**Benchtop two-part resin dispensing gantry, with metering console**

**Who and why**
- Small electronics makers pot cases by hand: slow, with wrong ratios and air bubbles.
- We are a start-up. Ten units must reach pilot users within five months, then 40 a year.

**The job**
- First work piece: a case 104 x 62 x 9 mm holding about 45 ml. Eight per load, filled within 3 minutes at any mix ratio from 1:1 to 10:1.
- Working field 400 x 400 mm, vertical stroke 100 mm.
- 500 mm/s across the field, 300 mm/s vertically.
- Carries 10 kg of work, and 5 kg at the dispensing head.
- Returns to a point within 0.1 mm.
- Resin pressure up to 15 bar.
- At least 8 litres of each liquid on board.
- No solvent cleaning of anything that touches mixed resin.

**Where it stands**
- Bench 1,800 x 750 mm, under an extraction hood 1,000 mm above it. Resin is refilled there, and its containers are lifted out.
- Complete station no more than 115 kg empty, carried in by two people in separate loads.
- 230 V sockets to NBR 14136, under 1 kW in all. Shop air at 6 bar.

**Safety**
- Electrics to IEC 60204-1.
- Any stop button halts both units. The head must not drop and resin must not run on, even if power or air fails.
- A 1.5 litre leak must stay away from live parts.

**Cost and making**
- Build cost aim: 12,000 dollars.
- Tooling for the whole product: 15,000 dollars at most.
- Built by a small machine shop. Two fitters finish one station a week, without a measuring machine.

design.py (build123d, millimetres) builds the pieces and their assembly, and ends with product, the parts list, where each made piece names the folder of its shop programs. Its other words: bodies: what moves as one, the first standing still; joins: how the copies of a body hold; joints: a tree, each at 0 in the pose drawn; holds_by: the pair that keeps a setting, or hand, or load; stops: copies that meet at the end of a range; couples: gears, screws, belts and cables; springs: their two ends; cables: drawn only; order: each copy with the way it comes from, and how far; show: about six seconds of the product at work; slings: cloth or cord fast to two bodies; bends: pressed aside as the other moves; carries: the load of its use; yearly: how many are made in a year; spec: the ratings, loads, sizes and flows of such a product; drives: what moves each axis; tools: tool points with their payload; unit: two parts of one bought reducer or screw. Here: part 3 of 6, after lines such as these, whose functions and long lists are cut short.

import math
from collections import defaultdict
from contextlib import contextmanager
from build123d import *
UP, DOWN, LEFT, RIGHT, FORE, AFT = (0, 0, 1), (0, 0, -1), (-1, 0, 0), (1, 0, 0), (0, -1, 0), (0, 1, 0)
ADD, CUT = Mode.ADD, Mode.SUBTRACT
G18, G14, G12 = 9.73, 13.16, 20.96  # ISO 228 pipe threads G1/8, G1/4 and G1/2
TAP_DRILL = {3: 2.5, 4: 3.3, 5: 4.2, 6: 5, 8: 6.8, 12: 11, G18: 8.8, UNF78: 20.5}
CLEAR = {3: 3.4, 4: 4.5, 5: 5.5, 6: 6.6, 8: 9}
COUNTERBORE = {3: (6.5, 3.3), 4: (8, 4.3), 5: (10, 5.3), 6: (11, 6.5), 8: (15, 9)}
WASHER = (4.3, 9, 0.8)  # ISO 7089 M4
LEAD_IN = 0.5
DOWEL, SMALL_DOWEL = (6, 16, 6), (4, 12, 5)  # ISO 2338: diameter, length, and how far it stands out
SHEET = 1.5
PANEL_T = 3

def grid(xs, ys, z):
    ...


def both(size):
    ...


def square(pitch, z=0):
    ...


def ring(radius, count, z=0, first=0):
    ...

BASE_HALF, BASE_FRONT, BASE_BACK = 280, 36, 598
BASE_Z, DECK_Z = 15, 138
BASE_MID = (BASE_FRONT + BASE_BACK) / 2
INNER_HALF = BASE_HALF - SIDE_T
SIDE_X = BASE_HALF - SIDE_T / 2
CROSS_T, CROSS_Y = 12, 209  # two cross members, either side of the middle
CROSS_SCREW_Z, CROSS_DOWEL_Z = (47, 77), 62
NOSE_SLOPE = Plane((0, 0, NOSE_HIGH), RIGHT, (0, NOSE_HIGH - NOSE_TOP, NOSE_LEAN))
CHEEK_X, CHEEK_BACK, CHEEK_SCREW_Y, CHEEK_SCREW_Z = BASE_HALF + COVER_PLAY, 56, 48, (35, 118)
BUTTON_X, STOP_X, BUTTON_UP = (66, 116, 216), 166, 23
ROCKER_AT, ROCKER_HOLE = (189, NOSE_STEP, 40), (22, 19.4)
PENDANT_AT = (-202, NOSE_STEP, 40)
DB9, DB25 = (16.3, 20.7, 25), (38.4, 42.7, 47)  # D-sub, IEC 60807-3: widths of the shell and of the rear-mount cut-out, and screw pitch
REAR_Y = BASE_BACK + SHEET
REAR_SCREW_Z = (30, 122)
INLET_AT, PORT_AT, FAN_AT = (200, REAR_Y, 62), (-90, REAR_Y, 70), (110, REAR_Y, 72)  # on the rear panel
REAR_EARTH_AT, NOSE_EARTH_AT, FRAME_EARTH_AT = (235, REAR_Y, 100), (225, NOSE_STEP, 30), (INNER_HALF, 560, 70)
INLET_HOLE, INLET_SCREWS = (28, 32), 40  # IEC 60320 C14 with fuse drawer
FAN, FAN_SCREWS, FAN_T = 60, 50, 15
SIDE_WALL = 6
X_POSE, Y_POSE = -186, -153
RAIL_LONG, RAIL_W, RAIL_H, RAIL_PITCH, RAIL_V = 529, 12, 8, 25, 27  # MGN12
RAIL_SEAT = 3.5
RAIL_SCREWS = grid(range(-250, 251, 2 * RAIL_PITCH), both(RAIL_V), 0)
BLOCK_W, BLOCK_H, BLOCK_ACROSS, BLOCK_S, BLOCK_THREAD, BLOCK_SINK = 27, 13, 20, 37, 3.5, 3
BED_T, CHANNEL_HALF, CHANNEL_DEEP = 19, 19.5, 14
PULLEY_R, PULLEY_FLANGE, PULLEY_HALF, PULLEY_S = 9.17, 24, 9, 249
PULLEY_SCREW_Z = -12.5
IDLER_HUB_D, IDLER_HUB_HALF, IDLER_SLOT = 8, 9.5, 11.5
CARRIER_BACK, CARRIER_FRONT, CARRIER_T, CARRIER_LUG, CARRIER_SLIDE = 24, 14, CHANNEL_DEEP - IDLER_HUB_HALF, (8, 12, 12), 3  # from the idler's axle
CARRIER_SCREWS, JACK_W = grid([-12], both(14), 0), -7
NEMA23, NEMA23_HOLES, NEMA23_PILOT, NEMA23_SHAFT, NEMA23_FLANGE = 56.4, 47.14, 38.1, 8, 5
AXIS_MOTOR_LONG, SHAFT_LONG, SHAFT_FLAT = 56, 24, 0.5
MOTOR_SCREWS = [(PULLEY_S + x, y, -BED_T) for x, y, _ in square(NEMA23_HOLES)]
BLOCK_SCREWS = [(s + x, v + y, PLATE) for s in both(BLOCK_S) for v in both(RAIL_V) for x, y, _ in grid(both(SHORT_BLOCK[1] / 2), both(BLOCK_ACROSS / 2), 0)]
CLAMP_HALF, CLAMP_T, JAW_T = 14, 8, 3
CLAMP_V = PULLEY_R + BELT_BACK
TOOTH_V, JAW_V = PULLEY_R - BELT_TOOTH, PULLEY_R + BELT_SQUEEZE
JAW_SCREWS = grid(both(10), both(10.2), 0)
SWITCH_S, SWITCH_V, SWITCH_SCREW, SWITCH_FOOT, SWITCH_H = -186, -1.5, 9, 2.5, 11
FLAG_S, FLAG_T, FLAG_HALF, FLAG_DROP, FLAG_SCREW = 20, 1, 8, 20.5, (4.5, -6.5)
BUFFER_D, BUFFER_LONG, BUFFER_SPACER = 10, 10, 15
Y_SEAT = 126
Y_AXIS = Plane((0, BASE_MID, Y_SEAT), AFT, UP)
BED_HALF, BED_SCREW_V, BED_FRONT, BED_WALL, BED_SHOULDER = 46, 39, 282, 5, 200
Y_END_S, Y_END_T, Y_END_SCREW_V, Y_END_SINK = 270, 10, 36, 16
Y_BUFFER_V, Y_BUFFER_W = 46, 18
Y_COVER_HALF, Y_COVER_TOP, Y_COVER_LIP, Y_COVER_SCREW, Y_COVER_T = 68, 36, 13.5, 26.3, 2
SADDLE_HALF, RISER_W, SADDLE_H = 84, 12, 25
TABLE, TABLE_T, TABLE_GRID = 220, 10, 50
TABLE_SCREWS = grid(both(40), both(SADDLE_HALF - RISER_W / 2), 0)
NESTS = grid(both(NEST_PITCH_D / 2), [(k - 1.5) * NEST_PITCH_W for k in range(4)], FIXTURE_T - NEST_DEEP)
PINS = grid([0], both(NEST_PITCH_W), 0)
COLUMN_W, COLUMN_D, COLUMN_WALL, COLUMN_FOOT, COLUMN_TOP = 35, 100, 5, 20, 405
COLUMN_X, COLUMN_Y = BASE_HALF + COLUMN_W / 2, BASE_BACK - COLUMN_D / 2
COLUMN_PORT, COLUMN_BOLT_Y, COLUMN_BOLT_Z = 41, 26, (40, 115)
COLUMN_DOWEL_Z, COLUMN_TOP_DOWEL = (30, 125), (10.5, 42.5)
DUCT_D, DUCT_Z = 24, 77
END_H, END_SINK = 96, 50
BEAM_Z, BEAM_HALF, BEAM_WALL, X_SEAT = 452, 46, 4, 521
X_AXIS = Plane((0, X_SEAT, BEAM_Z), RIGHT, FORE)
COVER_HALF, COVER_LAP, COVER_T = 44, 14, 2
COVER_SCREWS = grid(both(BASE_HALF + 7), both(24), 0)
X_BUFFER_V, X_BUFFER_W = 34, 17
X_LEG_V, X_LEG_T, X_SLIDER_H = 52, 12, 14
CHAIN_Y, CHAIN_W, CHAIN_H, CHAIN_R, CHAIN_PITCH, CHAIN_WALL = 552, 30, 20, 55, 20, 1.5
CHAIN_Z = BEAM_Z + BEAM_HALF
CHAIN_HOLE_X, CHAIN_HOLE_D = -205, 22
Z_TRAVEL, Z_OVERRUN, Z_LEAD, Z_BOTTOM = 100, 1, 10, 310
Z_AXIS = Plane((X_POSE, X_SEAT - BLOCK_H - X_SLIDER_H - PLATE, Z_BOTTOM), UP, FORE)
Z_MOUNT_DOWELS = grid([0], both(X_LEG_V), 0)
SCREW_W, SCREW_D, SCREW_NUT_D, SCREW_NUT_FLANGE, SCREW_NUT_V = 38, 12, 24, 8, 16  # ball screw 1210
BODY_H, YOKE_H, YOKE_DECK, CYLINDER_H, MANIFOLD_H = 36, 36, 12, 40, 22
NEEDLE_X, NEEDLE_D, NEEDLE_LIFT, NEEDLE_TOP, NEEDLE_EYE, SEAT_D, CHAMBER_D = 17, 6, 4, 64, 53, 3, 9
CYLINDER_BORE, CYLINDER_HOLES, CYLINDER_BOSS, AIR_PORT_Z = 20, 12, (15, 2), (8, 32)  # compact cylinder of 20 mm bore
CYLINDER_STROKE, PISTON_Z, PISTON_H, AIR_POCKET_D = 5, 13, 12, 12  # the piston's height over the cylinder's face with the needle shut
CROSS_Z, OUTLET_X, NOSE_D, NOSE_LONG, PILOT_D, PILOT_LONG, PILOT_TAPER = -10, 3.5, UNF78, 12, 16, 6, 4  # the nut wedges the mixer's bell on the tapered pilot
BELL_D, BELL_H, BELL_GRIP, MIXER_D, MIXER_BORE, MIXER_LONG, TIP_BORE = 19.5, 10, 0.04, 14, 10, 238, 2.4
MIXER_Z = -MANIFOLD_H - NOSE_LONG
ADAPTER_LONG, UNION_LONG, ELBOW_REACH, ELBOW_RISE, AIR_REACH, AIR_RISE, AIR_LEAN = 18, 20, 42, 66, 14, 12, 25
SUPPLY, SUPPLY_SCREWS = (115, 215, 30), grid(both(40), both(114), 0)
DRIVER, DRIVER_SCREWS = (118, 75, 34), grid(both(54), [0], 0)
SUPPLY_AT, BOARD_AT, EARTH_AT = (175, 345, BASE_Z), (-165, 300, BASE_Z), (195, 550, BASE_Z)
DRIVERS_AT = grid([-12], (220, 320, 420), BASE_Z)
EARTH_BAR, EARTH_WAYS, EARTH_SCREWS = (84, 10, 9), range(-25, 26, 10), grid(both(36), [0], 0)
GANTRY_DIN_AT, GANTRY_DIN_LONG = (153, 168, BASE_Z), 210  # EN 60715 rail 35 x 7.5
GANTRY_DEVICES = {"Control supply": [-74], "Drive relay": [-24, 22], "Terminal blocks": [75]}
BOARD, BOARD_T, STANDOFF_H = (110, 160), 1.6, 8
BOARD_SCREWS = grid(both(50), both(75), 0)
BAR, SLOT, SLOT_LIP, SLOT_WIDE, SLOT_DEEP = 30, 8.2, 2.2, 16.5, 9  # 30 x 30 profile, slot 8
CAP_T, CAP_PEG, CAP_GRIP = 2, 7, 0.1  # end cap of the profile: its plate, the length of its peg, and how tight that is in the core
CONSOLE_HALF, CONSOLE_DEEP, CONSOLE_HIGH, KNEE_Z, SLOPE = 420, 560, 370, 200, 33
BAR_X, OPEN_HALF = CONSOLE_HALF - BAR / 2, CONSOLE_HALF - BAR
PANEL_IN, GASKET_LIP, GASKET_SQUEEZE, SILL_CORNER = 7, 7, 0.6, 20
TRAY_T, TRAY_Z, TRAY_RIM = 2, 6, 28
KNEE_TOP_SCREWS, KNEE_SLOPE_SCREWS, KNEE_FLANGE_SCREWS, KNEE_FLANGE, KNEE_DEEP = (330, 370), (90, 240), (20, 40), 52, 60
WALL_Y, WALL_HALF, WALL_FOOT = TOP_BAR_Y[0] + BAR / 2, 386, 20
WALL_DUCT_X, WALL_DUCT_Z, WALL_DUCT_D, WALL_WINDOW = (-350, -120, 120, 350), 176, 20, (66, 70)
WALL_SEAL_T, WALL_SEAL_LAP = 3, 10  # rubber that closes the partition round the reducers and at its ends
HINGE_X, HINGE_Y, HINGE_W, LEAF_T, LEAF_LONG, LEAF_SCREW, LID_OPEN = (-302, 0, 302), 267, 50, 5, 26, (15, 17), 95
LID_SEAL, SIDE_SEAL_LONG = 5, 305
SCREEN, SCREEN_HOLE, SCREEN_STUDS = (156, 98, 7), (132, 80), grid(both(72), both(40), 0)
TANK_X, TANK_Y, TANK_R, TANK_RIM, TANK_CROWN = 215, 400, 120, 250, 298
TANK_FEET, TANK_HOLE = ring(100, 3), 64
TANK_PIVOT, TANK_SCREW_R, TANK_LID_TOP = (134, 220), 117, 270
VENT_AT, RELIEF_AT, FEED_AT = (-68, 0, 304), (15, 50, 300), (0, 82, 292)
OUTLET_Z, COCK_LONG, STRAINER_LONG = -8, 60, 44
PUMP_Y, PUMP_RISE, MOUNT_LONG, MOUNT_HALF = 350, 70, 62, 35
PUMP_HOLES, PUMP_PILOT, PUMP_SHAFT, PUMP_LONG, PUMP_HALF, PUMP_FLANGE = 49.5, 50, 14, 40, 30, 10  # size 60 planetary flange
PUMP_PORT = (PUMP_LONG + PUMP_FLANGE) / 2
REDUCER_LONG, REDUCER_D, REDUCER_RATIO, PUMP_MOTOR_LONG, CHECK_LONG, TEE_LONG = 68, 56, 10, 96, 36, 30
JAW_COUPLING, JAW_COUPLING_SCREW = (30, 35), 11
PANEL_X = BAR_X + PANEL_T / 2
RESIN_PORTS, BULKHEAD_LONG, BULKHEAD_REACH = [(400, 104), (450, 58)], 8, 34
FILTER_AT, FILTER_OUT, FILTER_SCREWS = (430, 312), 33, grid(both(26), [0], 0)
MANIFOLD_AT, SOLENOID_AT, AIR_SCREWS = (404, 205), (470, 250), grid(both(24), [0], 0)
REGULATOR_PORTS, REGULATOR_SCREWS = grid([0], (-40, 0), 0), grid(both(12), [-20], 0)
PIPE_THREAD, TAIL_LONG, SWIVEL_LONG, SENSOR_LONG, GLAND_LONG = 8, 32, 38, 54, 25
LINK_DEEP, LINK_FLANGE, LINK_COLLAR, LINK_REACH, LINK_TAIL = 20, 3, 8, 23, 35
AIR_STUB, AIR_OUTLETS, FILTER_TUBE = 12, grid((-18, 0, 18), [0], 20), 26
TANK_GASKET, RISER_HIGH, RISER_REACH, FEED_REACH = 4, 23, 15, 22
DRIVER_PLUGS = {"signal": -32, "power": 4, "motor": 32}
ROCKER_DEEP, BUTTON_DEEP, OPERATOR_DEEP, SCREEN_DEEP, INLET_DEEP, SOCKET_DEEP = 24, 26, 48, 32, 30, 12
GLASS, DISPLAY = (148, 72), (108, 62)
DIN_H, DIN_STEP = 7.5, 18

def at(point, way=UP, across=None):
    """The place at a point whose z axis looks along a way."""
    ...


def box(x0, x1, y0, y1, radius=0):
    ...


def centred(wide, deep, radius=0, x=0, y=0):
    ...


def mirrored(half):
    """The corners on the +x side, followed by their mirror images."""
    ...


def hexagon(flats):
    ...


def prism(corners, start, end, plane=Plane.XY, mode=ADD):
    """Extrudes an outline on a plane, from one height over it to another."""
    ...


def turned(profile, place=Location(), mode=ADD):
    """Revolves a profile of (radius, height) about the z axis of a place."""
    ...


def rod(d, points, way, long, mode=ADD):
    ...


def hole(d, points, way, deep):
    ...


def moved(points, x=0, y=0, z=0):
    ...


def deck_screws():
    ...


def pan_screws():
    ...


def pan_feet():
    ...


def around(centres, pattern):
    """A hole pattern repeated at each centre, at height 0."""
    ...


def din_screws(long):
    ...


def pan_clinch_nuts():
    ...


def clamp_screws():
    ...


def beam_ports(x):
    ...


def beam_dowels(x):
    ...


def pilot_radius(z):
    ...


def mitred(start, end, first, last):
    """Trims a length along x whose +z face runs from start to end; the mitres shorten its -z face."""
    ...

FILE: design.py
def make_piston():
    end, radius, crown = NEEDLE_TOP - BODY_H - YOKE_H, CYLINDER_BORE / 2 - 0.03, PISTON_Z + PISTON_H
    with BuildPart() as piston:
        turned([(0, end), (4, end), (4, PISTON_Z), (radius, PISTON_Z), (radius, crown), (0, crown)])
        hole(4, [(0, 0, end)], UP, 9)
    return piston.part


def make_air_elbow(tee):
    """An M5 push-in fitting whose branch looks along +x; a tee also runs straight on."""
    top = AIR_REACH + (AIR_RISE if tee else 4.5)
    with BuildPart() as elbow:
        rod(5, [(0, 0, 0)], DOWN, 4)
        prism(hexagon(9), 0, 4)
        rod(9.4, [(0, 0, 4)], UP, top - 4)
        rod(9, [(0, 0, AIR_REACH)], RIGHT, AIR_RISE)
        hole(2.5, [(0, 0, -4)], UP, top + 4 if tee else AIR_REACH + 5)
        hole(2.4, [(0, 0, AIR_REACH)], RIGHT, AIR_RISE)
    return elbow.part


def make_mixer():
    """A disposable static mixer with its bell at z = 0, a stepped tip and a needle."""
    tube, bore, tip, taper = MIXER_D / 2, MIXER_BORE / 2, TIP_BORE / 2, 48 - MIXER_LONG
    with BuildPart() as mixer:
        turned([(pilot_radius(MIXER_Z) - BELL_GRIP, 0), (BELL_D / 2, 0), (BELL_D / 2, -BELL_H), (tube, -BELL_H), (tube, taper), (3.5, taper - 8), (3, taper - 22), (tip + 0.3, taper - 24), (tip + 0.3, -MIXER_LONG),
                (tip, -MIXER_LONG), (tip, taper - 23), (2, taper - 8), (bore, taper), (bore, 1.5 - BELL_H), (pilot_radius(MIXER_Z - PILOT_LONG) - BELL_GRIP, -PILOT_LONG)])
        for k in range(18):  # the helical elements
            with Locations(Pos(0, 0, -18 - 9.5 * k) * Rot(0, 0, 90 * k)):
                Box(MIXER_BORE + 1, 1, 8.5)
    return mixer.part


def fitting(flats, long, size=G14, top="female"):
    """A hexagon body on a short male pipe thread, which seals on a captive ring; its far end is a like "female" thread, a "male" G1/4, or "shut"."""
    rod(size, [(0, 0, 0)], DOWN, PIPE_THREAD)
    prism(hexagon(flats), 0, long)
    if top == "male":
        rod(G14, [(0, 0, long)], UP, PIPE_THREAD)
    if top == "female":
        hole(size, [(0, 0, long)], DOWN, PIPE_THREAD + 1)
    hole(size / 2, [(0, 0, -PIPE_THREAD)], UP, PIPE_THREAD + long + (-4 if top == "shut" else PIPE_THREAD))


def make_fitting(flats, long, top, size=G14):
    with BuildPart() as body:
        fitting(flats, long, size, top)
    return body.part


def make_union():
    """The extension between port and hose end on line A."""
    with BuildPart() as union:
        prism(hexagon(19), 0, UNION_LONG)
        rod(G14, [(0, 0, UNION_LONG)], UP, PIPE_THREAD)
        hole(G14, [(0, 0, 0)], UP, PIPE_THREAD + 1)
        hole(G14 / 2, [(0, 0, 0)], UP, UNION_LONG + PIPE_THREAD)
    return union.part


def make_hose_end():
    """A swivel nut, a swept elbow and a socket that looks along +x."""
    bend, nut = 18, 16
    straight, socket = ELBOW_REACH - bend, ELBOW_RISE - bend
    with BuildPart() as end:
        prism(hexagon(17), 0, nut)
        rod(10, [(0, 0, 0)], UP, straight)
        with BuildSketch(Plane.XY.offset(straight)):
            Circle(5)
            Circle(3, mode=CUT)
        revolve(axis=Axis((bend, 0, straight), AFT), revolution_arc=90)
        turned([(3, 0), (7, 0), (7, 3), (9.5, 7), (9.5, 26), (8.5, 27), (9.5, 28), (9.5, 42), (7.5, socket), (3, socket)], at((bend, 0, ELBOW_REACH), RIGHT))
        hole(G14, [(0, 0, 0)], UP, PIPE_THREAD + 1)
        hole(6, [(0, 0, 0)], UP, straight)
    return end.part


def make_bulkhead():
    """Its hexagon bears outside the panel; the swivel nut of a hose goes on each end."""
    with BuildPart() as union:
        fitting(19, BULKHEAD_LONG, top="male")
        rod(G14, [(0, 0, 0)], DOWN, BULKHEAD_REACH)
        hole(G14 / 2, [(0, 0, 0)], DOWN, BULKHEAD_REACH)
    return union.part


def make_swivel_tail():
    """A swivel nut, and the ferrule that is crimped on the hose."""
    with BuildPart() as tail:
        prism(hexagon(17), 0, 14)
        rod(16, [(0, 0, 14)], UP, SWIVEL_LONG - 14)
        hole(G14, [(0, 0, 0)], UP, PIPE_THREAD + 1)
        hole(G14 / 2, [(0, 0, 0)], UP, SWIVEL_LONG)
    return tail.part


def make_hose_tail():
    with BuildPart() as tail:
        fitting(17, 8, top="shut")
        rod(16, [(0, 0, 8)], UP, TAIL_LONG - 8)
        hole(G14 / 2, [(0, 0, 0)], UP, TAIL_LONG)
    return tail.part


def make_outlet_block():
    """Takes the sensor at -y and the hose at -x."""
    middle = (0, 0, TEE_LONG / 2)
    with BuildPart() as block:
        rod(G14, [(0, 0, 0)], DOWN, PIPE_THREAD)
        prism(centred(TEE_LONG, TEE_LONG, 2), 0, TEE_LONG)
        hole(G14 / 2, [(0, 0, -PIPE_THREAD)], UP, PIPE_THREAD + TEE_LONG / 2 + 4)
        for way in (FORE, LEFT):
            hole(6, [middle], way, TEE_LONG)
            hole(G14, [Vector(middle) + Vector(way) * (TEE_LONG / 2 - PIPE_THREAD - 0.3)], way, TEE_LONG)
    return block.part


def make_pressure_sensor():
    with BuildPart() as sensor:
        fitting(22, 10, top="shut")
        turned([(0, 10), (10, 10), (10, 42), (6, 42), (6, SENSOR_LONG), (0, SENSOR_LONG)])
    return sensor.part


def make_outlet_cock():
    with BuildPart() as cock:
        fitting(27, COCK_LONG, G12)
        rod(12, [(0, 13, COCK_LONG / 2)], AFT, 12)
        prism(box(-7, 7, COCK_LONG / 2 - 8, COCK_LONG / 2 + 60, 6), -28, -25, Plane.XZ)
    return cock.part


def make_strainer():
    with BuildPart() as strainer:
        fitting(27, 12, G12, "shut")
        turned([(0, 12), (17, 12, 2), (17, STRAINER_LONG, 4), (G14 / 2, STRAINER_LONG), (G14 / 2, STRAINER_LONG + PIPE_THREAD), (0, STRAINER_LONG + PIPE_THREAD)])
        hole(G12 / 2, [(0, 0, 0)], UP, 15)
        hole(28, [(0, 0, 15)], UP, STRAINER_LONG - 19)
        hole(G14 / 2, [(0, 0, 0)], UP, STRAINER_LONG + PIPE_THREAD)
    return strainer.part


def make_filter_regulator():
    """Its bracket lies on z = 0, and y points up."""
    with BuildPart() as body:
        prism(centred(68, 30, 3), 0, 6)
        prism(centred(24, 24), 6, FILTER_OUT)
        prism(box(-18, 18, -14, 26, 3), FILTER_OUT - 18, FILTER_OUT + 18)
        rod(12, [(18, 0, FILTER_OUT)], RIGHT, 14)
        rod(11, [(FILTER_TUBE, 0, FILTER_OUT)], FORE, 16)
        rod(22, [(18, 16, FILTER_OUT)], RIGHT, 6)
        hole(4, FILTER_SCREWS, UP, 6)
    return body.part


def make_regulator_knob():
    with BuildPart() as knob:
        turned([(0, 0), (16, 0), (16, 8), (14, 10), (13, 43, 2), (0, 43)])
        hole(3, ring(14.5, 12, 16), UP, 30)
    return knob.part


def make_filter_bowl():
    with BuildPart() as bowl:
        turned([(14, 0), (16, 0), (15, 56, 10), (4, 56), (4, 68), (0, 68), (0, 54), (13, 54, 8)])
    return bowl.part


def make_air_inlet():
    """A shut-off valve with the plug for shop air."""
    with BuildPart() as inlet:
        rod(14, [(0, 6, 0)], UP, 20)
        rod(15, [(0, -14, 20)], AFT, 38)
        rod(17, [(0, y, 10) for y in (-9, 19)], UP, 19)
    return inlet.part


def make_air_manifold():
    with BuildPart() as manifold:
        prism(centred(62, 22, 2), 0, 20)
        rod(12, [(0, 0, 0)], DOWN, AIR_STUB)
        rod(11, AIR_OUTLETS, UP, AIR_STUB)
        hole(4, AIR_SCREWS, UP, 8)
    return manifold.part


def make_solenoid_valve():
    with BuildPart() as valve:
        prism(centred(62, 22, 2), 0, 20)
        prism(box(-31, -9, 11, 42, 2), 1, 19)
        rod(10, grid(both(8), [0], 0), DOWN, AIR_STUB)
        rod(11, AIR_OUTLETS[1:2], UP, AIR_STUB)
        hole(4, AIR_SCREWS, UP, 8)
    return valve.part


def make_tank_regulator():
    """A 3/2 hand valve under a regulator whose gauge looks along -x; shut, it vents the pot back through the regulator. Both ports pass the panel."""
    (_, valve, _), _ = REGULATOR_PORTS
    with BuildPart() as unit:
        prism(box(-18, 18, valve - 18, 18, 3), 0, 36)
        turned([(0, 36), (14, 36), (13, 64, 2), (0, 64)])
        rod(26, [(0, valve, 36)], UP, 8)
        prism(centred(34, 8, 3, 0, valve), 44, 58)
        rod(12, [(-18, 0, 28)], LEFT, 6)
        rod(40, [(-24, 0, 34)], LEFT, 20)
        hole(35, [(-44, 0, 34)], RIGHT, 2)
        rod(11, REGULATOR_PORTS, DOWN, AIR_STUB)
        hole(4, REGULATOR_SCREWS, UP, 8)
    return unit.part


# ================================================================ bought pressure pots
def clamp_places():
    return [Rot(0, 0, 45 + 90 * k) for k in range(4)]


def make_tank():
    """A dished pot on a skirt, with four pairs of lugs and a bottom outlet."""
    outer, inner, (pivot_r, pivot_z) = TANK_R, TANK_R - 2, TANK_PIVOT
    with BuildPart() as tank:
        turned([(inner, 0), (outer, 0), (outer, 33), (outer + 1, 35), (outer, 37), (outer, TANK_RIM - 14), (outer + 1.5, TANK_RIM - 12), (outer + 1.5, TANK_RIM - 4), (outer + 7, TANK_RIM - 4),
                (outer + 7, TANK_RIM), (inner, TANK_RIM), (inner, 40), (60, 20, 150), (7, 16), (7, OUTLET_Z + PIPE_THREAD + 1), (G12 / 2, OUTLET_Z + PIPE_THREAD + 1), (G12 / 2, OUTLET_Z),
                (15, OUTLET_Z), (15, 14.5), (60, 18, 150), (inner, 37.5)])
        for k, foot in enumerate(TANK_FEET):
            prism(box(90, inner + 1, -10, 10), 0, 12, Plane.XY.rotated((0, 0, 120 * k)))
            hole(6, [foot], UP, 12)
        for place in clamp_places():
            side = Plane(place * Plane.XZ.location)
            for near in (7.3, -13.3):
                prism([(inner, pivot_z - 18), (pivot_r + 9, pivot_z - 9, 8), (pivot_r + 9, pivot_z + 10, 8), (inner, pivot_z + 10)], near, near + 6, side)
            rod(8, [side.from_local_coords((pivot_r, pivot_z, -15))], side.z_dir, 30)
    return tank.part


def make_tank_lid():
    seated, lip, flat = TANK_RIM + TANK_GASKET, TANK_R + 10, TANK_LID_TOP
    with BuildPart() as lid:
        turned([(0, TANK_CROWN), (55, TANK_CROWN, 170), (TANK_R - 12, flat, 6), (lip, flat, 5), (lip, TANK_RIM - 1), (lip - 2.5, TANK_RIM - 1), (lip - 2.5, seated), (TANK_R - 2, seated),
                (TANK_R - 2, flat - 3), (TANK_R - 13, flat - 3, 6), (54, TANK_CROWN - 3, 170), (0, TANK_CROWN - 3)])
        for x, y, z in (VENT_AT, RELIEF_AT, FEED_AT):
            rod(22, [(x, y, z)], DOWN, 26)
            hole(G14, [(x, y, z)], DOWN, PIPE_THREAD + 1)
            hole(8, [(x, y, z)], DOWN, 30)
    return lid.part


def make_lid_clamp():
    """Swings over the lid's rim on the tank's pin."""
    (pivot_r, pivot_z), top = TANK_PIVOT, TANK_LID_TOP + 30
    with BuildPart() as clamp:
        prism([(pivot_r - 9, pivot_z - 12, 8), (158, pivot_z - 12, 24), (158, top, 26), (TANK_SCREW_R, top), (TANK_SCREW_R, top - 16), (143, top - 16, 12),
               (143, pivot_z + 9, 5), (pivot_r - 9, pivot_z + 9, 8)], -7, 7, Plane.XZ)
        rod(22, [(TANK_SCREW_R, 0, top + 1)], DOWN, 18)
        hole(10, [(TANK_SCREW_R, 0, top + 1)], DOWN, 18)
        hole(8.1, [(pivot_r, -7, pivot_z)], AFT, 14)
    return clamp.part


def make_wing_screw():
    with BuildPart() as screw:
        turned([(0, 0), (4, 0), (5, 1), (5, 46), (8, 48), (7, 62), (0, 62)])
        prism(mirrored([(6, 50), (31, 62, 5), (26, 78, 6), (5, 61)]), -2.5, 2.5, Plane.XZ)
    return screw.part


def make_riser():
    """A steel elbow on the lid that looks along -x."""
    with BuildPart() as riser:
        fitting(17, 12, top="shut")
        prism(box(-RISER_REACH, 10, -10, 10, 3), 12, RISER_HIGH + 10)
        hole(6, [(0, 0, 0)], UP, RISER_HIGH + 4)
        hole(5, [(0, 0, RISER_HIGH)], LEFT, RISER_REACH)
        hole(G14, [(-RISER_REACH, 0, RISER_HIGH)], RIGHT, PIPE_THREAD + 1)
    return riser.part


def make_vent_cock():
    """A brass ball valve that lets the pressure off; its stem looks along +x."""
    with BuildPart() as cock:
        fitting(19, 12, top="shut")
        turned([(0, 12), (10, 12), (12, 16), (12, 32), (9, 36), (9, 46), (6.5, 46), (6.5, 56), (0, 56)])
        rod(11, [(10, 0, 24)], RIGHT, 12)
        prism(centred(5, 5, 0, 0, 24), 22, 25, Plane.YZ)
        prism([(y, z + 24) for y, z in hexagon(9)], 25, 28, Plane.YZ)
        hole(G14 / 2, [(0, 0, 0)], UP, 56)
    return cock.part


def make_vent_lever():
    with BuildPart() as lever:
        prism([(22, 17), (22, 34), (26, 42), (17, 70), (20, 71), (30, 42), (25, 33), (25, 17)], -6, 6, Plane.XZ)
        prism(centred(5, 5, 0, 0, 24), 22, 25, Plane.YZ, CUT)
    return lever.part


def make_relief_valve():
    with BuildPart() as valve:
        fitting(17, 10, top="shut")
        turned([(0, 10), (8, 10), (8, 16), (13, 17), (13, 26, 2), (0, 26)])
    return valve.part


def make_feed_elbow():
    """Takes the air tube from behind."""
    with BuildPart() as elbow:
        fitting(15, 14, top="shut")
        rod(11, [(0, 0, 8)], AFT, FEED_REACH)
        hole(4, [(0, 0, 8)], AFT, FEED_REACH)
    return elbow.part


# ================================================================ bought pump sets
def flatted_shaft(behind):
    """A 14 mm shaft from a face at z = 0, with a flat at +y."""
    long = MOUNT_LONG / 2 - 1
    rod(PUMP_SHAFT, [(0, 0, long)], DOWN, long + behind)
    prism(box(-7, 7, PUMP_SHAFT / 2 - SHAFT_FLAT, PUMP_SHAFT), 8, long, mode=CUT)


def make_pump():
    """Inlet at +y, outlet at +x."""
    middle = Vector(0, 0, -PUMP_PORT)
    with BuildPart() as pump:
        prism(centred(2 * PUMP_HALF, 2 * PUMP_HALF, 3), -PUMP_FLANGE, 0)
        prism(mirrored([(12, -PUMP_HALF), (PUMP_HALF, -12), (PUMP_HALF, 12), (12, PUMP_HALF)]), -PUMP_LONG, -PUMP_FLANGE)
        rod(PUMP_PILOT, [(0, 0, 0)], UP, 3)
        hole(CLEAR[5], square(PUMP_HOLES), DOWN, PUMP_FLANGE)
        hole(PUMP_SHAFT + 0.06, [(0, 0, 3)], DOWN, PUMP_LONG - 1)
        hole(28, [middle + (0, 0, 6)], DOWN, 12)
        for way in (AFT, RIGHT):
            hole(8, [middle], way, PUMP_HALF)
            hole(G14, [middle + Vector(way) * (PUMP_HALF - PIPE_THREAD - 1)], way, PUMP_HALF)
    return pump.part


def make_pump_shaft():
    with BuildPart() as shaft:
        flatted_shaft(PUMP_LONG - 5)
        rod(24, [(0, 0, 5.9 - PUMP_PORT)], DOWN, 11.8)
    return shaft.part

def make_reducer():
    with BuildPart() as case:
        prism(centred(2 * PUMP_HALF, 2 * PUMP_HALF, 3), -PUMP_FLANGE, 0)
        prism(centred(2 * PUMP_HALF, 2 * PUMP_HALF, 3), -REDUCER_LONG, 14 - REDUCER_LONG)
        rod(REDUCER_D, [(0, 0, 0)], DOWN, REDUCER_LONG)
        rod(PUMP_PILOT, [(0, 0, 0)], UP, 3)
        hole(PUMP_SHAFT + 0.06, [(0, 0, 3)], DOWN, 30)
        hole(40.1, [(0, 0, -19.9)], DOWN, 20.2)
        hole(22.06, [(0, 0, -REDUCER_LONG)], UP, 30)
        hole(NEMA23_PILOT + 0.05, [(0, 0, -REDUCER_LONG)], UP, 3)
        hole(5, square(PUMP_HOLES), DOWN, PUMP_FLANGE)
        hole(4, square(NEMA23_HOLES, -REDUCER_LONG), UP, 10)
    return case.part


def make_reducer_output():
    with BuildPart() as output:
        flatted_shaft(20)
        rod(40, [(0, 0, -20)], DOWN, 20)
        hole(8.1, [(0, 0, -40)], UP, 14)
    return output.part


def make_reducer_input():
    """The sun pinion, whose hub fits the flat of the motor shaft; z = 0 is the motor's face."""
    with BuildPart() as hub:
        turned([(0, 4), (11, 4), (11, 27.5), (4, 27.5), (4, 41), (0, 41)])
        hole(NEMA23_SHAFT, [(0, 0, 4)], UP, SHAFT_LONG - 4)
        prism(box(NEMA23_SHAFT / 2 - SHAFT_FLAT, 5, -3, 3), 4, SHAFT_LONG + 1)
    return hub.part


def make_jaw_coupling():
    d, long = JAW_COUPLING
    with BuildPart() as coupling:
        rod(d, [(0, 0, -long / 2)], UP, long)
        turned(box(d / 2 - 2, d, -4, 4), mode=CUT)
        hole(PUMP_SHAFT, [(0, 0, -long / 2)], UP, long)
        hole(5, [(0, 0, z) for z in both(JAW_COUPLING_SCREW)], AFT, d)
    return coupling.part


# ================================================================ bought frame parts
def make_slot_cover(long, first=0, last=0):
    """A black strip that snaps into slot 8 of a bar's +z face."""
    top, side = BAR / 2, SLOT / 2
    with BuildPart() as strip:
        prism(mirrored([(side + 0.7, top + 0.6), (side + 0.7, top), (side, top), (side, top - SLOT_LIP), (side + 0.6, top - SLOT_LIP), (side - 0.2, top - 4), (side - 0.9, top - 4), (side - 0.9, top - 0.4)]),
              0, long, Plane.YZ)
        mitred(0, long, first, last)
    return strip.part


def make_end_cap():
    """Covers the sawn end of a sill; its peg is pressed into the core."""
    peg = (TAP_DRILL[8] + CAP_GRIP) / 2
    with BuildPart() as cap:
        prism(centred(BAR, BAR, 2), 0, CAP_T)
        fillet(cap.edges().group_by(Axis.Z)[-1], CAP_T / 2)
        turned([(0, -CAP_PEG), (peg - LEAD_IN, -CAP_PEG), (peg, LEAD_IN - CAP_PEG), (peg, 0), (0, 0)])
    return cap.part


def make_panel_gasket(opening):
    """An edge strip round a panel, drawn before the slot squeezes it."""
    with BuildPart() as gasket:
        prism(opening(SLOT_DEEP + GASKET_SQUEEZE), -SLOT / 2 - GASKET_SQUEEZE, SLOT / 2 + GASKET_SQUEEZE)
        prism(opening(-GASKET_LIP), -SLOT, SLOT, mode=CUT)
        prism(opening(PANEL_IN), -PANEL_T / 2, PANEL_T / 2, mode=CUT)
    return gasket.part


def make_reducer_collar():
    """Closes the partition's window round a reducer, whose axis is its origin; a slit lets it go round."""
    wide, high = (size + 2 * WALL_SEAL_LAP for size in WALL_WINDOW)
    with BuildPart() as collar:
        prism(centred(wide, high, 2, 0, 2), 0, WALL_SEAL_T)
        hole(REDUCER_D, [(0, 0, 0)], UP, WALL_SEAL_T)
    return collar.part


def make_partition_strip():
    """Closes the gap between an end of the partition and the side panel, with notches for the panel's gasket and the knee plate."""
    inner, lip, panel = WALL_HALF - WALL_SEAL_LAP, BAR_X - SLOT / 2 - GASKET_SQUEEZE, PANEL_X - PANEL_T
    low, high = BAR, CONSOLE_HIGH - BAR
    with BuildPart() as strip:
        prism([(inner, TRAY_RIM), (OPEN_HALF, TRAY_RIM), (OPEN_HALF, low), (lip, low), (lip, low + GASKET_LIP), (panel, low + GASKET_LIP),
               (panel, high - GASKET_LIP), (lip, high - GASKET_LIP), (lip, high), (inner, high)], 0, WALL_SEAL_T)
        prism(box(OPEN_HALF - PANEL_T, OPEN_HALF, CONSOLE_HIGH - 4 - KNEE_DEEP, CONSOLE_HIGH), 0, WALL_SEAL_T, mode=CUT)
    return strip.part


def make_lid_seal(long):
    """A sponge strip along x, drawn before the lid's edge squeezes it."""
    with BuildPart() as strip:
        prism(box(0, long, -LID_SEAL / 2, LID_SEAL / 2), 0, LID_SEAL)
    return strip.part


def hinge_leaf(way):
    """A leaf toward +y or -y of a pin along x."""
    prism(box(-HINGE_W / 2, HINGE_W / 2, way * (LEAF_T + 0.3), way * LEAF_LONG, 2), -LEAF_T, 0)
    hole(CLEAR[5], grid(both(LEAF_SCREW[0]), [way * LEAF_SCREW[1]], 0), DOWN, LEAF_T)


def knuckle(start, end, way):
    rod(2 * LEAF_T, [(start, 0, 0)], RIGHT, end - start)
    prism([(0, 0), (way * 2 * LEAF_T, 0), (way * 2 * LEAF_T, -LEAF_T), (way * (LEAF_T + 0.3), -LEAF_T)], start, end, Plane.YZ)


def make_fixed_leaf():
    with BuildPart() as leaf:
        hinge_leaf(1)
        knuckle(-HINGE_W / 2, -10.1, 1)
        knuckle(10.1, HINGE_W / 2, 1)
        rod(5, [(-11, 0, 0)], RIGHT, 22)
    return leaf.part


def make_lid_leaf():
    """Its lug meets the fixed leaf when the lid is open."""
    flank = LID_OPEN - SLOPE
    with BuildPart() as leaf:
        hinge_leaf(-1)
        knuckle(-10, 10, -1)
        prism([ring(r, 1, first=a)[0][:2] for r, a in ((4, flank), (7.5, flank), (7.5, flank + 35), (4, flank + 60))], -6, 6, Plane.YZ)
        hole(5.04, [(-11, 0, 0)], RIGHT, 22)
    return leaf.part


# ================================================================ bought electrics
def make_supply():
    """Stands on a foot at each end; its covered terminals lie on the step at -y."""
    wide, long, high = SUPPLY
    with BuildPart() as supply:
        prism(centred(wide, long), 0, high)
        prism(centred(wide - 15, long + 26, 2), 0, SHEET)
        prism(box(-wide / 2 + 4, wide / 2 - 4, -long / 2, 16 - long / 2), high - 8, high, mode=CUT)
        hole(56, [(0, 55, high)], DOWN, 2)
        hole(CLEAR[4], SUPPLY_SCREWS, UP, SHEET)
    return supply.part


def make_driver():
    """Signal, power and motor plugs lie along its -y edge."""
    wide, deep, high = DRIVER
    with BuildPart() as driver:
        prism(centred(wide, deep, 2), 0, 3)
        prism(centred(wide - 20, deep), 3, high - 8)
        prism(box(10 - wide / 2, wide / 2 - 10, 16 - deep / 2, deep / 2), 3, high)
        for x in DRIVER_PLUGS.values():
            prism(centred(22, 12, 0, x, 7 - deep / 2), 3, high)
        hole(CLEAR[4], DRIVER_SCREWS, UP, 3)
    return driver.part


def make_fan():
    with BuildPart() as fan:
        prism(centred(FAN, FAN, 4), 0, FAN_T)
        hole(FAN - 3, [(0, 0, 0)], UP, FAN_T)
        rod(26, [(0, 0, 1)], UP, FAN_T - 1)
        prism(centred(FAN - 1, 3), FAN_T - 2, FAN_T)
        with Locations((0, 0, 6.5)), PolarLocations(19.5, 7):
            Box(15, 13, 1, rotation=(35, 0, 0))
        hole(4, square(FAN_SCREWS), UP, FAN_T)
    return fan.part


def make_socket(wide, high, screws, deep):
    """A D-sub socket or the mains inlet: its flange lies behind the panel at z = 0."""
    with BuildPart() as socket:
        prism(centred(screws + 7, high + 4.6, 2), 0, 4)
        prism(centred(wide, high, 2), -5, deep)
        prism(centred(wide - 3, high - 3, 1), -5, -1, mode=CUT)
        hole(3, grid(both(screws / 2), [0], 0), UP, 4)
    return socket.part


def make_earth_lug():
    with BuildPart() as lug:
        prism(box(-4.5, 14, -4.5, 4.5, 4), 0, 1)
        prism(box(8, 16, -2.5, 2.5), 0, 5)
        hole(4.3, [(0, 0, 0)], UP, 1)
    return lug.part


def make_earth_bar():
    long, wide, high = EARTH_BAR
    with BuildPart() as rail:
        prism(centred(long, wide), 0, high)
        hole(2.5, grid(EARTH_WAYS, [0], high), DOWN, 6)
        hole(CLEAR[4], EARTH_SCREWS, UP, high)
    return rail.part


def make_link_socket():
    with BuildPart() as socket:
        turned([(0, -LINK_DEEP), (8, -LINK_DEEP), (8, 0), (10, 0), (10, LINK_FLANGE), (8, LINK_FLANGE), (8, LINK_FLANGE + LINK_COLLAR), (0, LINK_FLANGE + LINK_COLLAR)])
    return socket.part


def make_link_plug():
    """A coupling ring on an angled body, whose cable grip looks along +x."""
    with BuildPart() as plug:
        turned([(0, LINK_FLANGE), (10, LINK_FLANGE), (10, 14), (8, 14), (8, LINK_REACH + 8, 4), (0, LINK_REACH + 8)])
        turned([(0, 0), (7, 0), (7, LINK_TAIL - 12), (5, LINK_TAIL), (0, LINK_TAIL)], at((0, 0, LINK_REACH), RIGHT))
        hole(16, [(0, 0, LINK_FLANGE)], UP, LINK_COLLAR + 1)
    return plug.part


def make_rocker():
    wide, high = (size - 0.2 for size in ROCKER_HOLE)
    with BuildPart() as rocker:
        prism(centred(wide + 5, high + 3, 2), 0, 2)
        prism([(-7.5, 2), (7.5, 2), (7.5, 7), (0, 4), (-7.5, 3.5)], -9.5, 9.5, Plane.YZ)
        prism(centred(wide - 5, high, 1), -ROCKER_DEEP, 0)
        for side in both(1):
            x = side * wide / 2
            prism([(x, 0), (x, -SHEET), (x + side * 0.5, -SHEET), (x - side * 0.3, -10), (x - side * 1.2, -10), (x - side * 1.2, 0)], -4, 4, Plane.XZ)
    return rocker.part


def make_operator(size, head, deep):
    """A button or lamp: the profile of its head, on a threaded neck."""
    with BuildPart() as operator:
        turned([(0, -deep), (size / 2, -deep), (size / 2, 0), *head, (0, head[-1][1])])
    return operator.part


def make_selector():
    with BuildPart() as selector:
        turned([(0, -OPERATOR_DEEP), (11, -OPERATOR_DEEP), (11, 0), (14.5, 0), (14.5, 10, 1.5), (0, 10)])
        prism(centred(7, 27, 3), 10, 27)
    return selector.part


def make_isolator():
    """A lockable handle on a square plate."""
    with BuildPart() as isolator:
        rod(22, [(0, 0, 0)], DOWN, OPERATOR_DEEP)
        prism(centred(48, 48, 4), 0, 8)
        rod(40, [(0, 0, 8)], UP, 8)
        prism(centred(10, 42, 4), 16, 32)
    return isolator.part


def make_touch_panel():
    wide, deep, high = SCREEN
    with BuildPart() as panel:
        prism(centred(wide, deep, 4), 0, high)
        prism(centred(*GLASS, 1), high - 1.5, high, mode=CUT)
        prism(centred(*SCREEN_HOLE, 2), -SCREEN_DEEP, 0)
        rod(4, SCREEN_STUDS, DOWN, 10)
    return panel.part


def make_touch_glass(opening):
    """The display, or with an opening for it, the key foil round it."""
    with BuildPart() as glass:
        prism(centred(*GLASS, 1) if opening else centred(*DISPLAY), 0, 1.5)
        if opening:
            prism(centred(*DISPLAY), 0, 1.5, mode=CUT)
    return glass.part


def make_din_rail(long):
    with BuildPart() as rail:
        prism(mirrored([(13.5, 0), (13.5, DIN_H - 1), (17.5, DIN_H - 1), (17.5, DIN_H), (12.5, DIN_H), (12.5, 1)]), -long / 2, long / 2, Plane.YZ)
        hole(CLEAR[4], din_screws(long), UP, 1)
    return rail.part


def make_din_device(size):
    """A stepped case with two spring hooks for the rail; z = 0 lies on the rail."""
    wide, long, high = size
    with BuildPart() as device:
        prism(mirrored([(long / 2, 0), (long / 2, high - DIN_STEP), (long / 2 - 14, high - DIN_STEP), (long / 2 - 14, high)]), -wide / 2, wide / 2, Plane.YZ)
        for side in both(1):
            prism([(side * y, z) for y, z in ((17.5, 0), (17.5, -1), (17, -1), (17.8, -4), (18.8, -4), (18.8, 0))], -8, 8, Plane.YZ)
    return device.part


def make_cable_gland():
    with BuildPart() as gland:
        turned([(0, -8), (8, -8), (8, 0), (7.6, 0), (7.6, 5.5), (10.6, 5.5), (10.6, 19), (7.6, GLAND_LONG), (0, GLAND_LONG)])
        prism(hexagon(19), 0, 3.5)
        hole(9, [(0, 0, -8)], UP, GLAND_LONG + 8)
    return gland.part


def make_mains_plug():
    with BuildPart() as plug:
        prism(mirrored([(6, 0), (17, -24, 6), (17, -46, 2)]), 0, 17)
        rod(4, grid(both(9.5), [-46], 8.5) + [(0, -46, 11.5)], FORE, 19)  # NBR 14136, with earth pin
    return plug.part


# ================================================================ where each copy goes, in the order of assembly
PLACES, BODIES, ORDER, JOINS = defaultdict(list), defaultdict(list), [], []
OPEN_STEPS = [ORDER]


def copy(piece, place, body="frame"):
    """Places one more copy of a piece on a body, and gives its name."""
    PLACES[piece].append(place)
    BODIES[body].append(f"{piece}-{len(PLACES[piece])}")
    return BODIES[body][-1]


def step(names, way, travel):
    OPEN_STEPS[-1].append({"put": names, "from": [round(v, 5) for v in Vector(way)], "travel": travel})
    return names


def put(piece, places, way=None, travel=60, body="frame"):
    """Brings copies in from a way, or each from its own +z."""
    ways = defaultdict(list)
    for place in [places] if isinstance(places, Location) else places:
        ways[tuple(round(v, 5) for v in Vector(way or place.z_axis.direction))].append(copy(piece, place, body))
    return [name for key, names in ways.items() for name in step(names, key, travel)]


def led(name, *moves):
    """Brings a copy in by several straight moves, given from its place outward."""
    OPEN_STEPS[-1].append({"put": [name], "path": [[round(v, 5) for v in move] for move in moves]})


def wound(name):
    OPEN_STEPS[-1].append({"put": [name], "in_place": "wound"})
    return name


def screws(kind, size, long, places, body="frame"):
    return put(f"{kind} screw M{size}x{long}", places, None, long + 8, body)


def sunk(size, long, frame, points, way=UP, body="frame", sink=None):
    """Cap screws in the counterbores at points of a frame."""
    deep = sink or COUNTERBORE[size][1]
    return put(f"Cap screw M{size}x{long}", [place * Pos(0, 0, -deep) for place in on(frame, points, way)], None, long + deep + 4, body)


def on(frame, points, way=UP, across=None):
    return [frame * at(point, way, across) for point in points]


def join(kind, names, other):
    JOINS.extend([name, other, kind] for name in names)


def dowels(dowel, places, host, body="frame", sunk_by=0):
    """Presses dowels into a host whose face lies at each place."""
    _, long, proud = dowel
    piece = "Dowel" if dowel == DOWEL else "Small dowel"
    join("press", put(piece, [place * Pos(0, 0, proud - long - sunk_by) for place in places], travel=2 * long, body=body), host)


@contextmanager
def group(name, way, travel):
    """What is put inside is built aside, then brought in as one."""
    OPEN_STEPS.append([])
    yield
    ORDER.append({"group": name, "steps": OPEN_STEPS.pop()})
    step([f"@{name}"], way, travel)


WORLD = Location()


# ---------------------------------------------------------------- gantry
def fit_belt_axis(axis, plane, pose, body, motor_turn):
    """Rails, motor, switch, belt and idler of the X or Y axis."""
    frame = plane.location
    pulley, idler, clamp = frame * Pos(PULLEY_S, 0, 0), frame * Pos(-PULLEY_S, 0, 0), frame * at((pose, CLAMP_V, 0), AFT, RIGHT)
    motor, jaw = pulley * Pos(0, 0, -BED_T), clamp * Pos(0, 0, JAW_V - CLAMP_V - JAW_T)
    put("Rail", [frame * Pos(0, v, 0) for v in both(RAIL_V)])
    screws("Cap", 3, 8, on(frame, moved(RAIL_SCREWS, z=RAIL_SEAT)))
    step([copy("Axis motor", motor * Rot(0, 0, motor_turn)), copy("Axis rotor", motor, f"{axis} pulley")], -plane.z_dir, 90)
    screws("Cap", 4, 12, on(frame, moved(MOTOR_SCREWS, z=-NEMA23_FLANGE), DOWN))
    fit_switch(frame * Pos(SWITCH_S, SWITCH_V, -CHANNEL_DEEP))
    carrier = idler * Pos(0, 0, -CHANNEL_DEEP)
    put("Idler carrier", carrier)
    put("Washer M4", on(carrier, moved(CARRIER_SCREWS, z=CARRIER_T)))
    screws("Cap", 4, 10, on(carrier, moved(CARRIER_SCREWS, z=CARRIER_T + WASHER[2])))
    with group(f"{axis} belt", plane.z_dir, 60):
        put("Pulley", pulley, body=f"{axis} pulley")
        screws("Set", 4, 5, pulley * at((NEMA23_SHAFT / 2 - SHAFT_FLAT + 5, 0, PULLEY_SCREW_Z), RIGHT), f"{axis} pulley")
        step([copy("Idler hub", idler), copy("Idler", idler, f"{axis} idler")], plane.z_dir, 60)
        wound(copy("Belt", frame))
        put("Belt clamp", clamp, body=body)
        led(copy("Belt jaw", jaw, body), -3 * plane.y_dir, 40 * plane.z_dir)
        screws("Button", 3, 8, on(jaw, JAW_SCREWS, DOWN), body)
    screws("Button", 5, 25, idler * Pos(0, 0, IDLER_HUB_HALF))


def fit_switch(place):
    put("Home switch", place)
    screws("Button", 3, 6, on(place, grid(both(SWITCH_SCREW), [0], SWITCH_FOOT)))


def fit_flag(piece, place, body):
    put(piece, place, -place.z_axis.direction, body=body)
    screws("Button", 3, 6, on(place, grid(both(FLAG_SCREW[0]), [FLAG_SCREW[1]], -FLAG_T), DOWN), body)


def fit_slider(piece, plane, pose, body):
    """Four rail blocks and what lies on them; gives its frame."""
    slider = plane.location * Pos(pose, 0, BLOCK_H)
    for end in both(1):
        put("Rail block", [slider * Pos(end * BLOCK_S, v, -BLOCK_H) for v in both(RAIL_V)], end * plane.x_dir, RAIL_LONG / 2 - end * pose, body)
    with group(piece.lower(), plane.z_dir, 80):
        put(piece, slider, body=body)
        fit_flag("Flag", slider * Pos(FLAG_S, SWITCH_V, 0), body)
    sunk(3, 8, slider, BLOCK_SCREWS, body=body, sink=BLOCK_SINK)
    sunk(3, 10, slider, clamp_screws(), body=body, sink=BLOCK_SINK)
    return slider


def fit_side_plate(piece, side):
    plate, = put(piece, Pos(side * BASE_HALF, BASE_MID, BASE_Z))
    dowels(DOWEL, on(Pos(0, BASE_MID, BASE_Z), grid([side * INNER_HALF], both(CROSS_Y), CROSS_DOWEL_Z), (-side, 0, 0)), plate)
    dowels(DOWEL, on(WORLD, [(side * BASE_HALF, COLUMN_Y, z) for z in COLUMN_DOWEL_Z], (side, 0, 0)), plate)


def fit_link(place, wall):
    put("Link socket", place)
    put("Panel nut", place * at((0, 0, -wall), DOWN, RIGHT))


def fit_frame():
    fit_side_plate("Left side plate", -1)
    for y in both(CROSS_Y):
        member, = put("Cross member", Pos(0, BASE_MID + y, BASE_Z), RIGHT)
        dowels(DOWEL, [Pos(0, BASE_MID + y, Y_SEAT - BED_T)], member)
    with group("right side", RIGHT, 60):
        fit_side_plate("Right side plate", 1)
        fit_link(GANTRY_LINK, SIDE_WALL)
    for side in both(1):
        sunk(6, 25, Pos(side * BASE_HALF, BASE_MID, BASE_Z), [(0, y, z) for y in both(CROSS_Y) for z in CROSS_SCREW_Z], (side, 0, 0))
    fit_earth(FRAME_EARTH)


def fit_driver(piece, place):
    put(piece, place)
    screws("Button", 4, 8, on(place, moved(DRIVER_SCREWS, z=3)))


def fit_supply(place):
    put("Drive supply", place)
    screws("Button", 4, 6, on(place, moved(SUPPLY_SCREWS, z=SHEET)))


def fit_din_rail(piece, place, long, devices):
    rail, = put(piece, place)
    screws("Button", 4, 6, on(place, moved(din_screws(long), z=1)))
    for device, xs in devices.items():
        join("snap", put(device, on(place, grid(xs, [0], DIN_H))), rail)


def fit_earth_stud(place, thick, sheet, body="frame"):
    """A stud through a sheet from its far face, with a ring terminal and a nut."""
    join("press", put("Earth stud", place, -place.z_axis.direction, 20, body), sheet)
    put("Earth lug", place * Pos(0, 0, thick), travel=20, body=body)
    put("Nut M4", place * Pos(0, 0, thick + 1), travel=20, body=body)


def fit_earth(place):
    put("Earth lug", place)
    screws("Button", 4, 6, place * Pos(0, 0, 1))


def fit_earth_bar(place):
    put("Earth bar", place)
    screws("Button", 4, 14, on(place, moved(EARTH_SCREWS, z=EARTH_BAR[2])))


def fit_floor_pan():
    under = Pos(0, 0, BASE_Z - SHEET)
    with group("floor pan", DOWN, 60):
        pan, = put("Floor pan", under)
        join("press", put("Clinch nut", on(under, pan_clinch_nuts(), DOWN)), pan)
        join("press", put("Standoff", on(under, around([BOARD_AT], BOARD_SCREWS)), DOWN), pan)
        for piece, point in zip(("Axis driver", "Axis driver", "Z driver"), DRIVERS_AT):
            fit_driver(piece, Pos(point))
        fit_supply(Pos(SUPPLY_AT))
        fit_din_rail("Gantry DIN rail", Pos(GANTRY_DIN_AT), GANTRY_DIN_LONG, GANTRY_DEVICES)
        fit_earth_bar(Pos(EARTH_AT))
        put("Motion board", BOARD_PLACE)
        screws("Button", 3, 6, on(BOARD_PLACE, moved(BOARD_SCREWS, z=BOARD_T)))
    screws("Button", 4, 8, on(under, pan_screws(), DOWN))
    feet = on(under, pan_feet(), DOWN)
    put("Rubber foot", feet, travel=20)
    screws("Cap", 6, 16, [place * Pos(0, 0, 5) for place in feet])


def fit_y_axis():
    frame = Y_AXIS.location
    with group("y axis", UP, 150):
        put("Y bed", frame)
        fit_belt_axis("y", Y_AXIS, Y_POSE, "table", 90)
        screws("Cap", 4, 16, frame * at((-BED_FRONT, 0, JACK_W), LEFT))
    sunk(5, 20, frame, grid(both(CROSS_Y), both(BED_SCREW_V), 0))
    slider = fit_slider("Saddle", Y_AXIS, Y_POSE, "table")
    for turn in (0, 180):
        block = frame * Rot(0, 0, turn) * Pos(-Y_END_S, 0, 0)
        with group(f"y end {turn // 180 + 1}", UP, 60):
            put("Y end block", block)
            put("Y buffer", on(block, grid([Y_END_T / 2], both(Y_BUFFER_V), Y_BUFFER_W), RIGHT))
            screws("Button", 4, 14, on(block, grid([-Y_END_T / 2], both(Y_BUFFER_V), Y_BUFFER_W), LEFT))
        sunk(4, 25, block, grid([0], both(Y_END_SCREW_V), Y_COVER_TOP - Y_COVER_T), sink=Y_END_SINK)
    put("Y cover", frame)
    for side in both(1):
        screws("Button", 3, 8, on(frame, grid(both(Y_END_S), [side * Y_COVER_HALF], Y_COVER_SCREW), (0, side, 0)))
    table = slider * Pos(0, 0, SADDLE_H)
    plate, = put("Table", table, body="table")
    sunk(5, 16, table, moved(TABLE_SCREWS, z=TABLE_T), body="table")
    dowels(DOWEL, on(table, moved(PINS, z=TABLE_T)), plate, "table")
    fixture, = put("Fixture", table * Pos(0, 0, TABLE_T), body="table")
    join("rests", [fixture], plate)
    join("rests", put("Housing", [table * Pos(x, y, TABLE_T + z) for x, y, z in NESTS], body="table"), fixture)


def fit_decks():
    for turn in (0, 180):
        deck = Pos(0, BASE_MID, DECK_Z - PANEL_T) * Rot(0, 0, turn)
        put("Deck", deck, AFT, BASE_BACK)
        screws("Button", 3, 8, on(deck, deck_screws()))


def fit_socket(piece, place, pitch, fastener="Jack post"):
    put(piece, place, travel=12)
    put(fastener, on(place, grid(both(pitch / 2), [0], -SHEET), DOWN, AFT), travel=14)


def fit_fan(place, wall):
    put("Fan", place)
    screws("Button", 4, 14, on(place, square(FAN_SCREWS, -wall), DOWN))


def fit_nose_and_rear():
    with group("fascia", FORE, 80):
        fascia, = put("Fascia", WORLD)
        for x, way in ((-CHEEK_X - SHEET, LEFT), (CHEEK_X, RIGHT)):
            join("weld", put("Cheek", Plane.YZ.offset(x).location, way), fascia)  # TIG, ground flush
        for piece, xs in (("Panel button", BUTTON_X), ("Gantry stop button", [STOP_X])):
            put(piece, on(NOSE_SLOPE.location, grid(xs, [BUTTON_UP], 0)))
            put("Panel nut", on(NOSE_SLOPE.location, grid(xs, [BUTTON_UP], -SHEET), DOWN, RIGHT), travel=30)
        join("snap", put("Mains rocker", at(ROCKER_AT, FORE, RIGHT)), fascia)
        fit_socket("Pendant socket", Pos(0, SHEET, 0) * at(PENDANT_AT, AFT, RIGHT), DB9[2])
        fit_earth_stud(NOSE_EARTH, SHEET, fascia)
    for side in both(1):
        screws("Button", 4, 8, on(WORLD, [(side * (CHEEK_X + SHEET), CHEEK_SCREW_Y, z) for z in CHEEK_SCREW_Z], (side, 0, 0)))
    inside = Pos(0, -SHEET, 0)
    with group("rear panel", AFT, 60):
        put("Rear panel", at((0, REAR_Y, 0), FORE, RIGHT))
        fit_socket("Mains inlet", inside * at(INLET_AT, FORE, RIGHT), INLET_SCREWS, "Button screw M3x6")
        fit_socket("I/O socket", inside * at(PORT_AT, FORE, RIGHT), DB25[2])
        fit_fan(inside * at(FAN_AT, FORE, RIGHT), SHEET)
        screws("Button", 4, 8, at(REAR_EARTH_AT, AFT))
        put("Earth lug", inside * at(REAR_EARTH_AT, FORE, LEFT))
        put("Nut M4", inside * at(REAR_EARTH_AT, FORE) * Pos(0, 0, 1))
    screws("Button", 4, 8, on(WORLD, [(x, REAR_Y, z) for x in both(SIDE_X) for z in REAR_SCREW_Z], AFT))


def fit_bridge():
    frame = X_AXIS.location
    for side in both(1):
        column = Pos(side * COLUMN_X, COLUMN_Y, COLUMN_FOOT) * Rot(0, 0, 90 - 90 * side)
        dowels(DOWEL, [column * Pos(*COLUMN_TOP_DOWEL, COLUMN_TOP - COLUMN_FOOT)], *put("Column", column, (side, 0, 0)))
        put("Cap screw M6x20", on(WORLD, [(side * (BASE_HALF + COLUMN_WALL), COLUMN_Y + y, z) for y in both(COLUMN_BOLT_Y) for z in COLUMN_BOLT_Z], (side, 0, 0)), travel=60)
    join("snap", put("Column grommet", at((-INNER_HALF, COLUMN_Y, DUCT_Z), RIGHT)), "Column-1")
    with group("x axis", UP, 60):
        beam, = put("Beam", frame)
        join("snap", put("Beam grommet", Pos(CHAIN_HOLE_X, CHAIN_Y, CHAIN_Z)), beam)
        fit_belt_axis("x", X_AXIS, X_POSE, "carriage", 0)
        slider = fit_slider("X slider", X_AXIS, X_POSE, "carriage")
        dowels(DOWEL, on(slider, moved(Z_MOUNT_DOWELS, z=X_SLIDER_H)), "X slider-1", "carriage")
        for side, piece in ((-1, "Left end block"), (1, "Right end block")):
            dowels(DOWEL, on(frame, beam_dowels(side * BASE_HALF), (side, 0, 0)), beam)
            with group(piece.lower(), (side, 0, 0), 60):
                put(piece, Pos(side * COLUMN_X, COLUMN_Y, COLUMN_TOP))
                spacers = on(frame, grid([side * BASE_HALF], both(X_BUFFER_V), X_BUFFER_W), (-side, 0, 0), AFT)
                put("Buffer spacer", spacers)
                put("X buffer", [place * Pos(0, 0, BUFFER_SPACER) for place in spacers])
            sunk(5, 40, frame, beam_ports(side * (BASE_HALF + COLUMN_W)), (side, 0, 0), sink=7)
        sunk(4, 45, frame, [(-BASE_HALF - COLUMN_W, 0, JACK_W)], LEFT)
    sunk(6, 60, Pos(0, COLUMN_Y, COLUMN_TOP + END_H), grid(both(COLUMN_X), both(COLUMN_PORT), 0), sink=END_SINK)
    for way in both(1):
        cover = at((0, COLUMN_Y + way * COLUMN_D / 2, BEAM_Z), (0, way, 0), RIGHT)
        put("Beam cover", cover)
        screws("Button", 3, 8, on(cover, moved(COVER_SCREWS, z=COVER_T)))


def on_screw(s):
    """The place on the ball screw's axis at a height of the Z unit."""
    return Pos(X_POSE, Z_AXIS.origin.Y - SCREW_W, Z_BOTTOM + s)


def fit_bearing(piece, s, way):
    return step([copy(f"{piece} outer ring", on_screw(s), "carriage"), copy(f"{piece} inner ring", on_screw(s), "z screw")], way, 60)
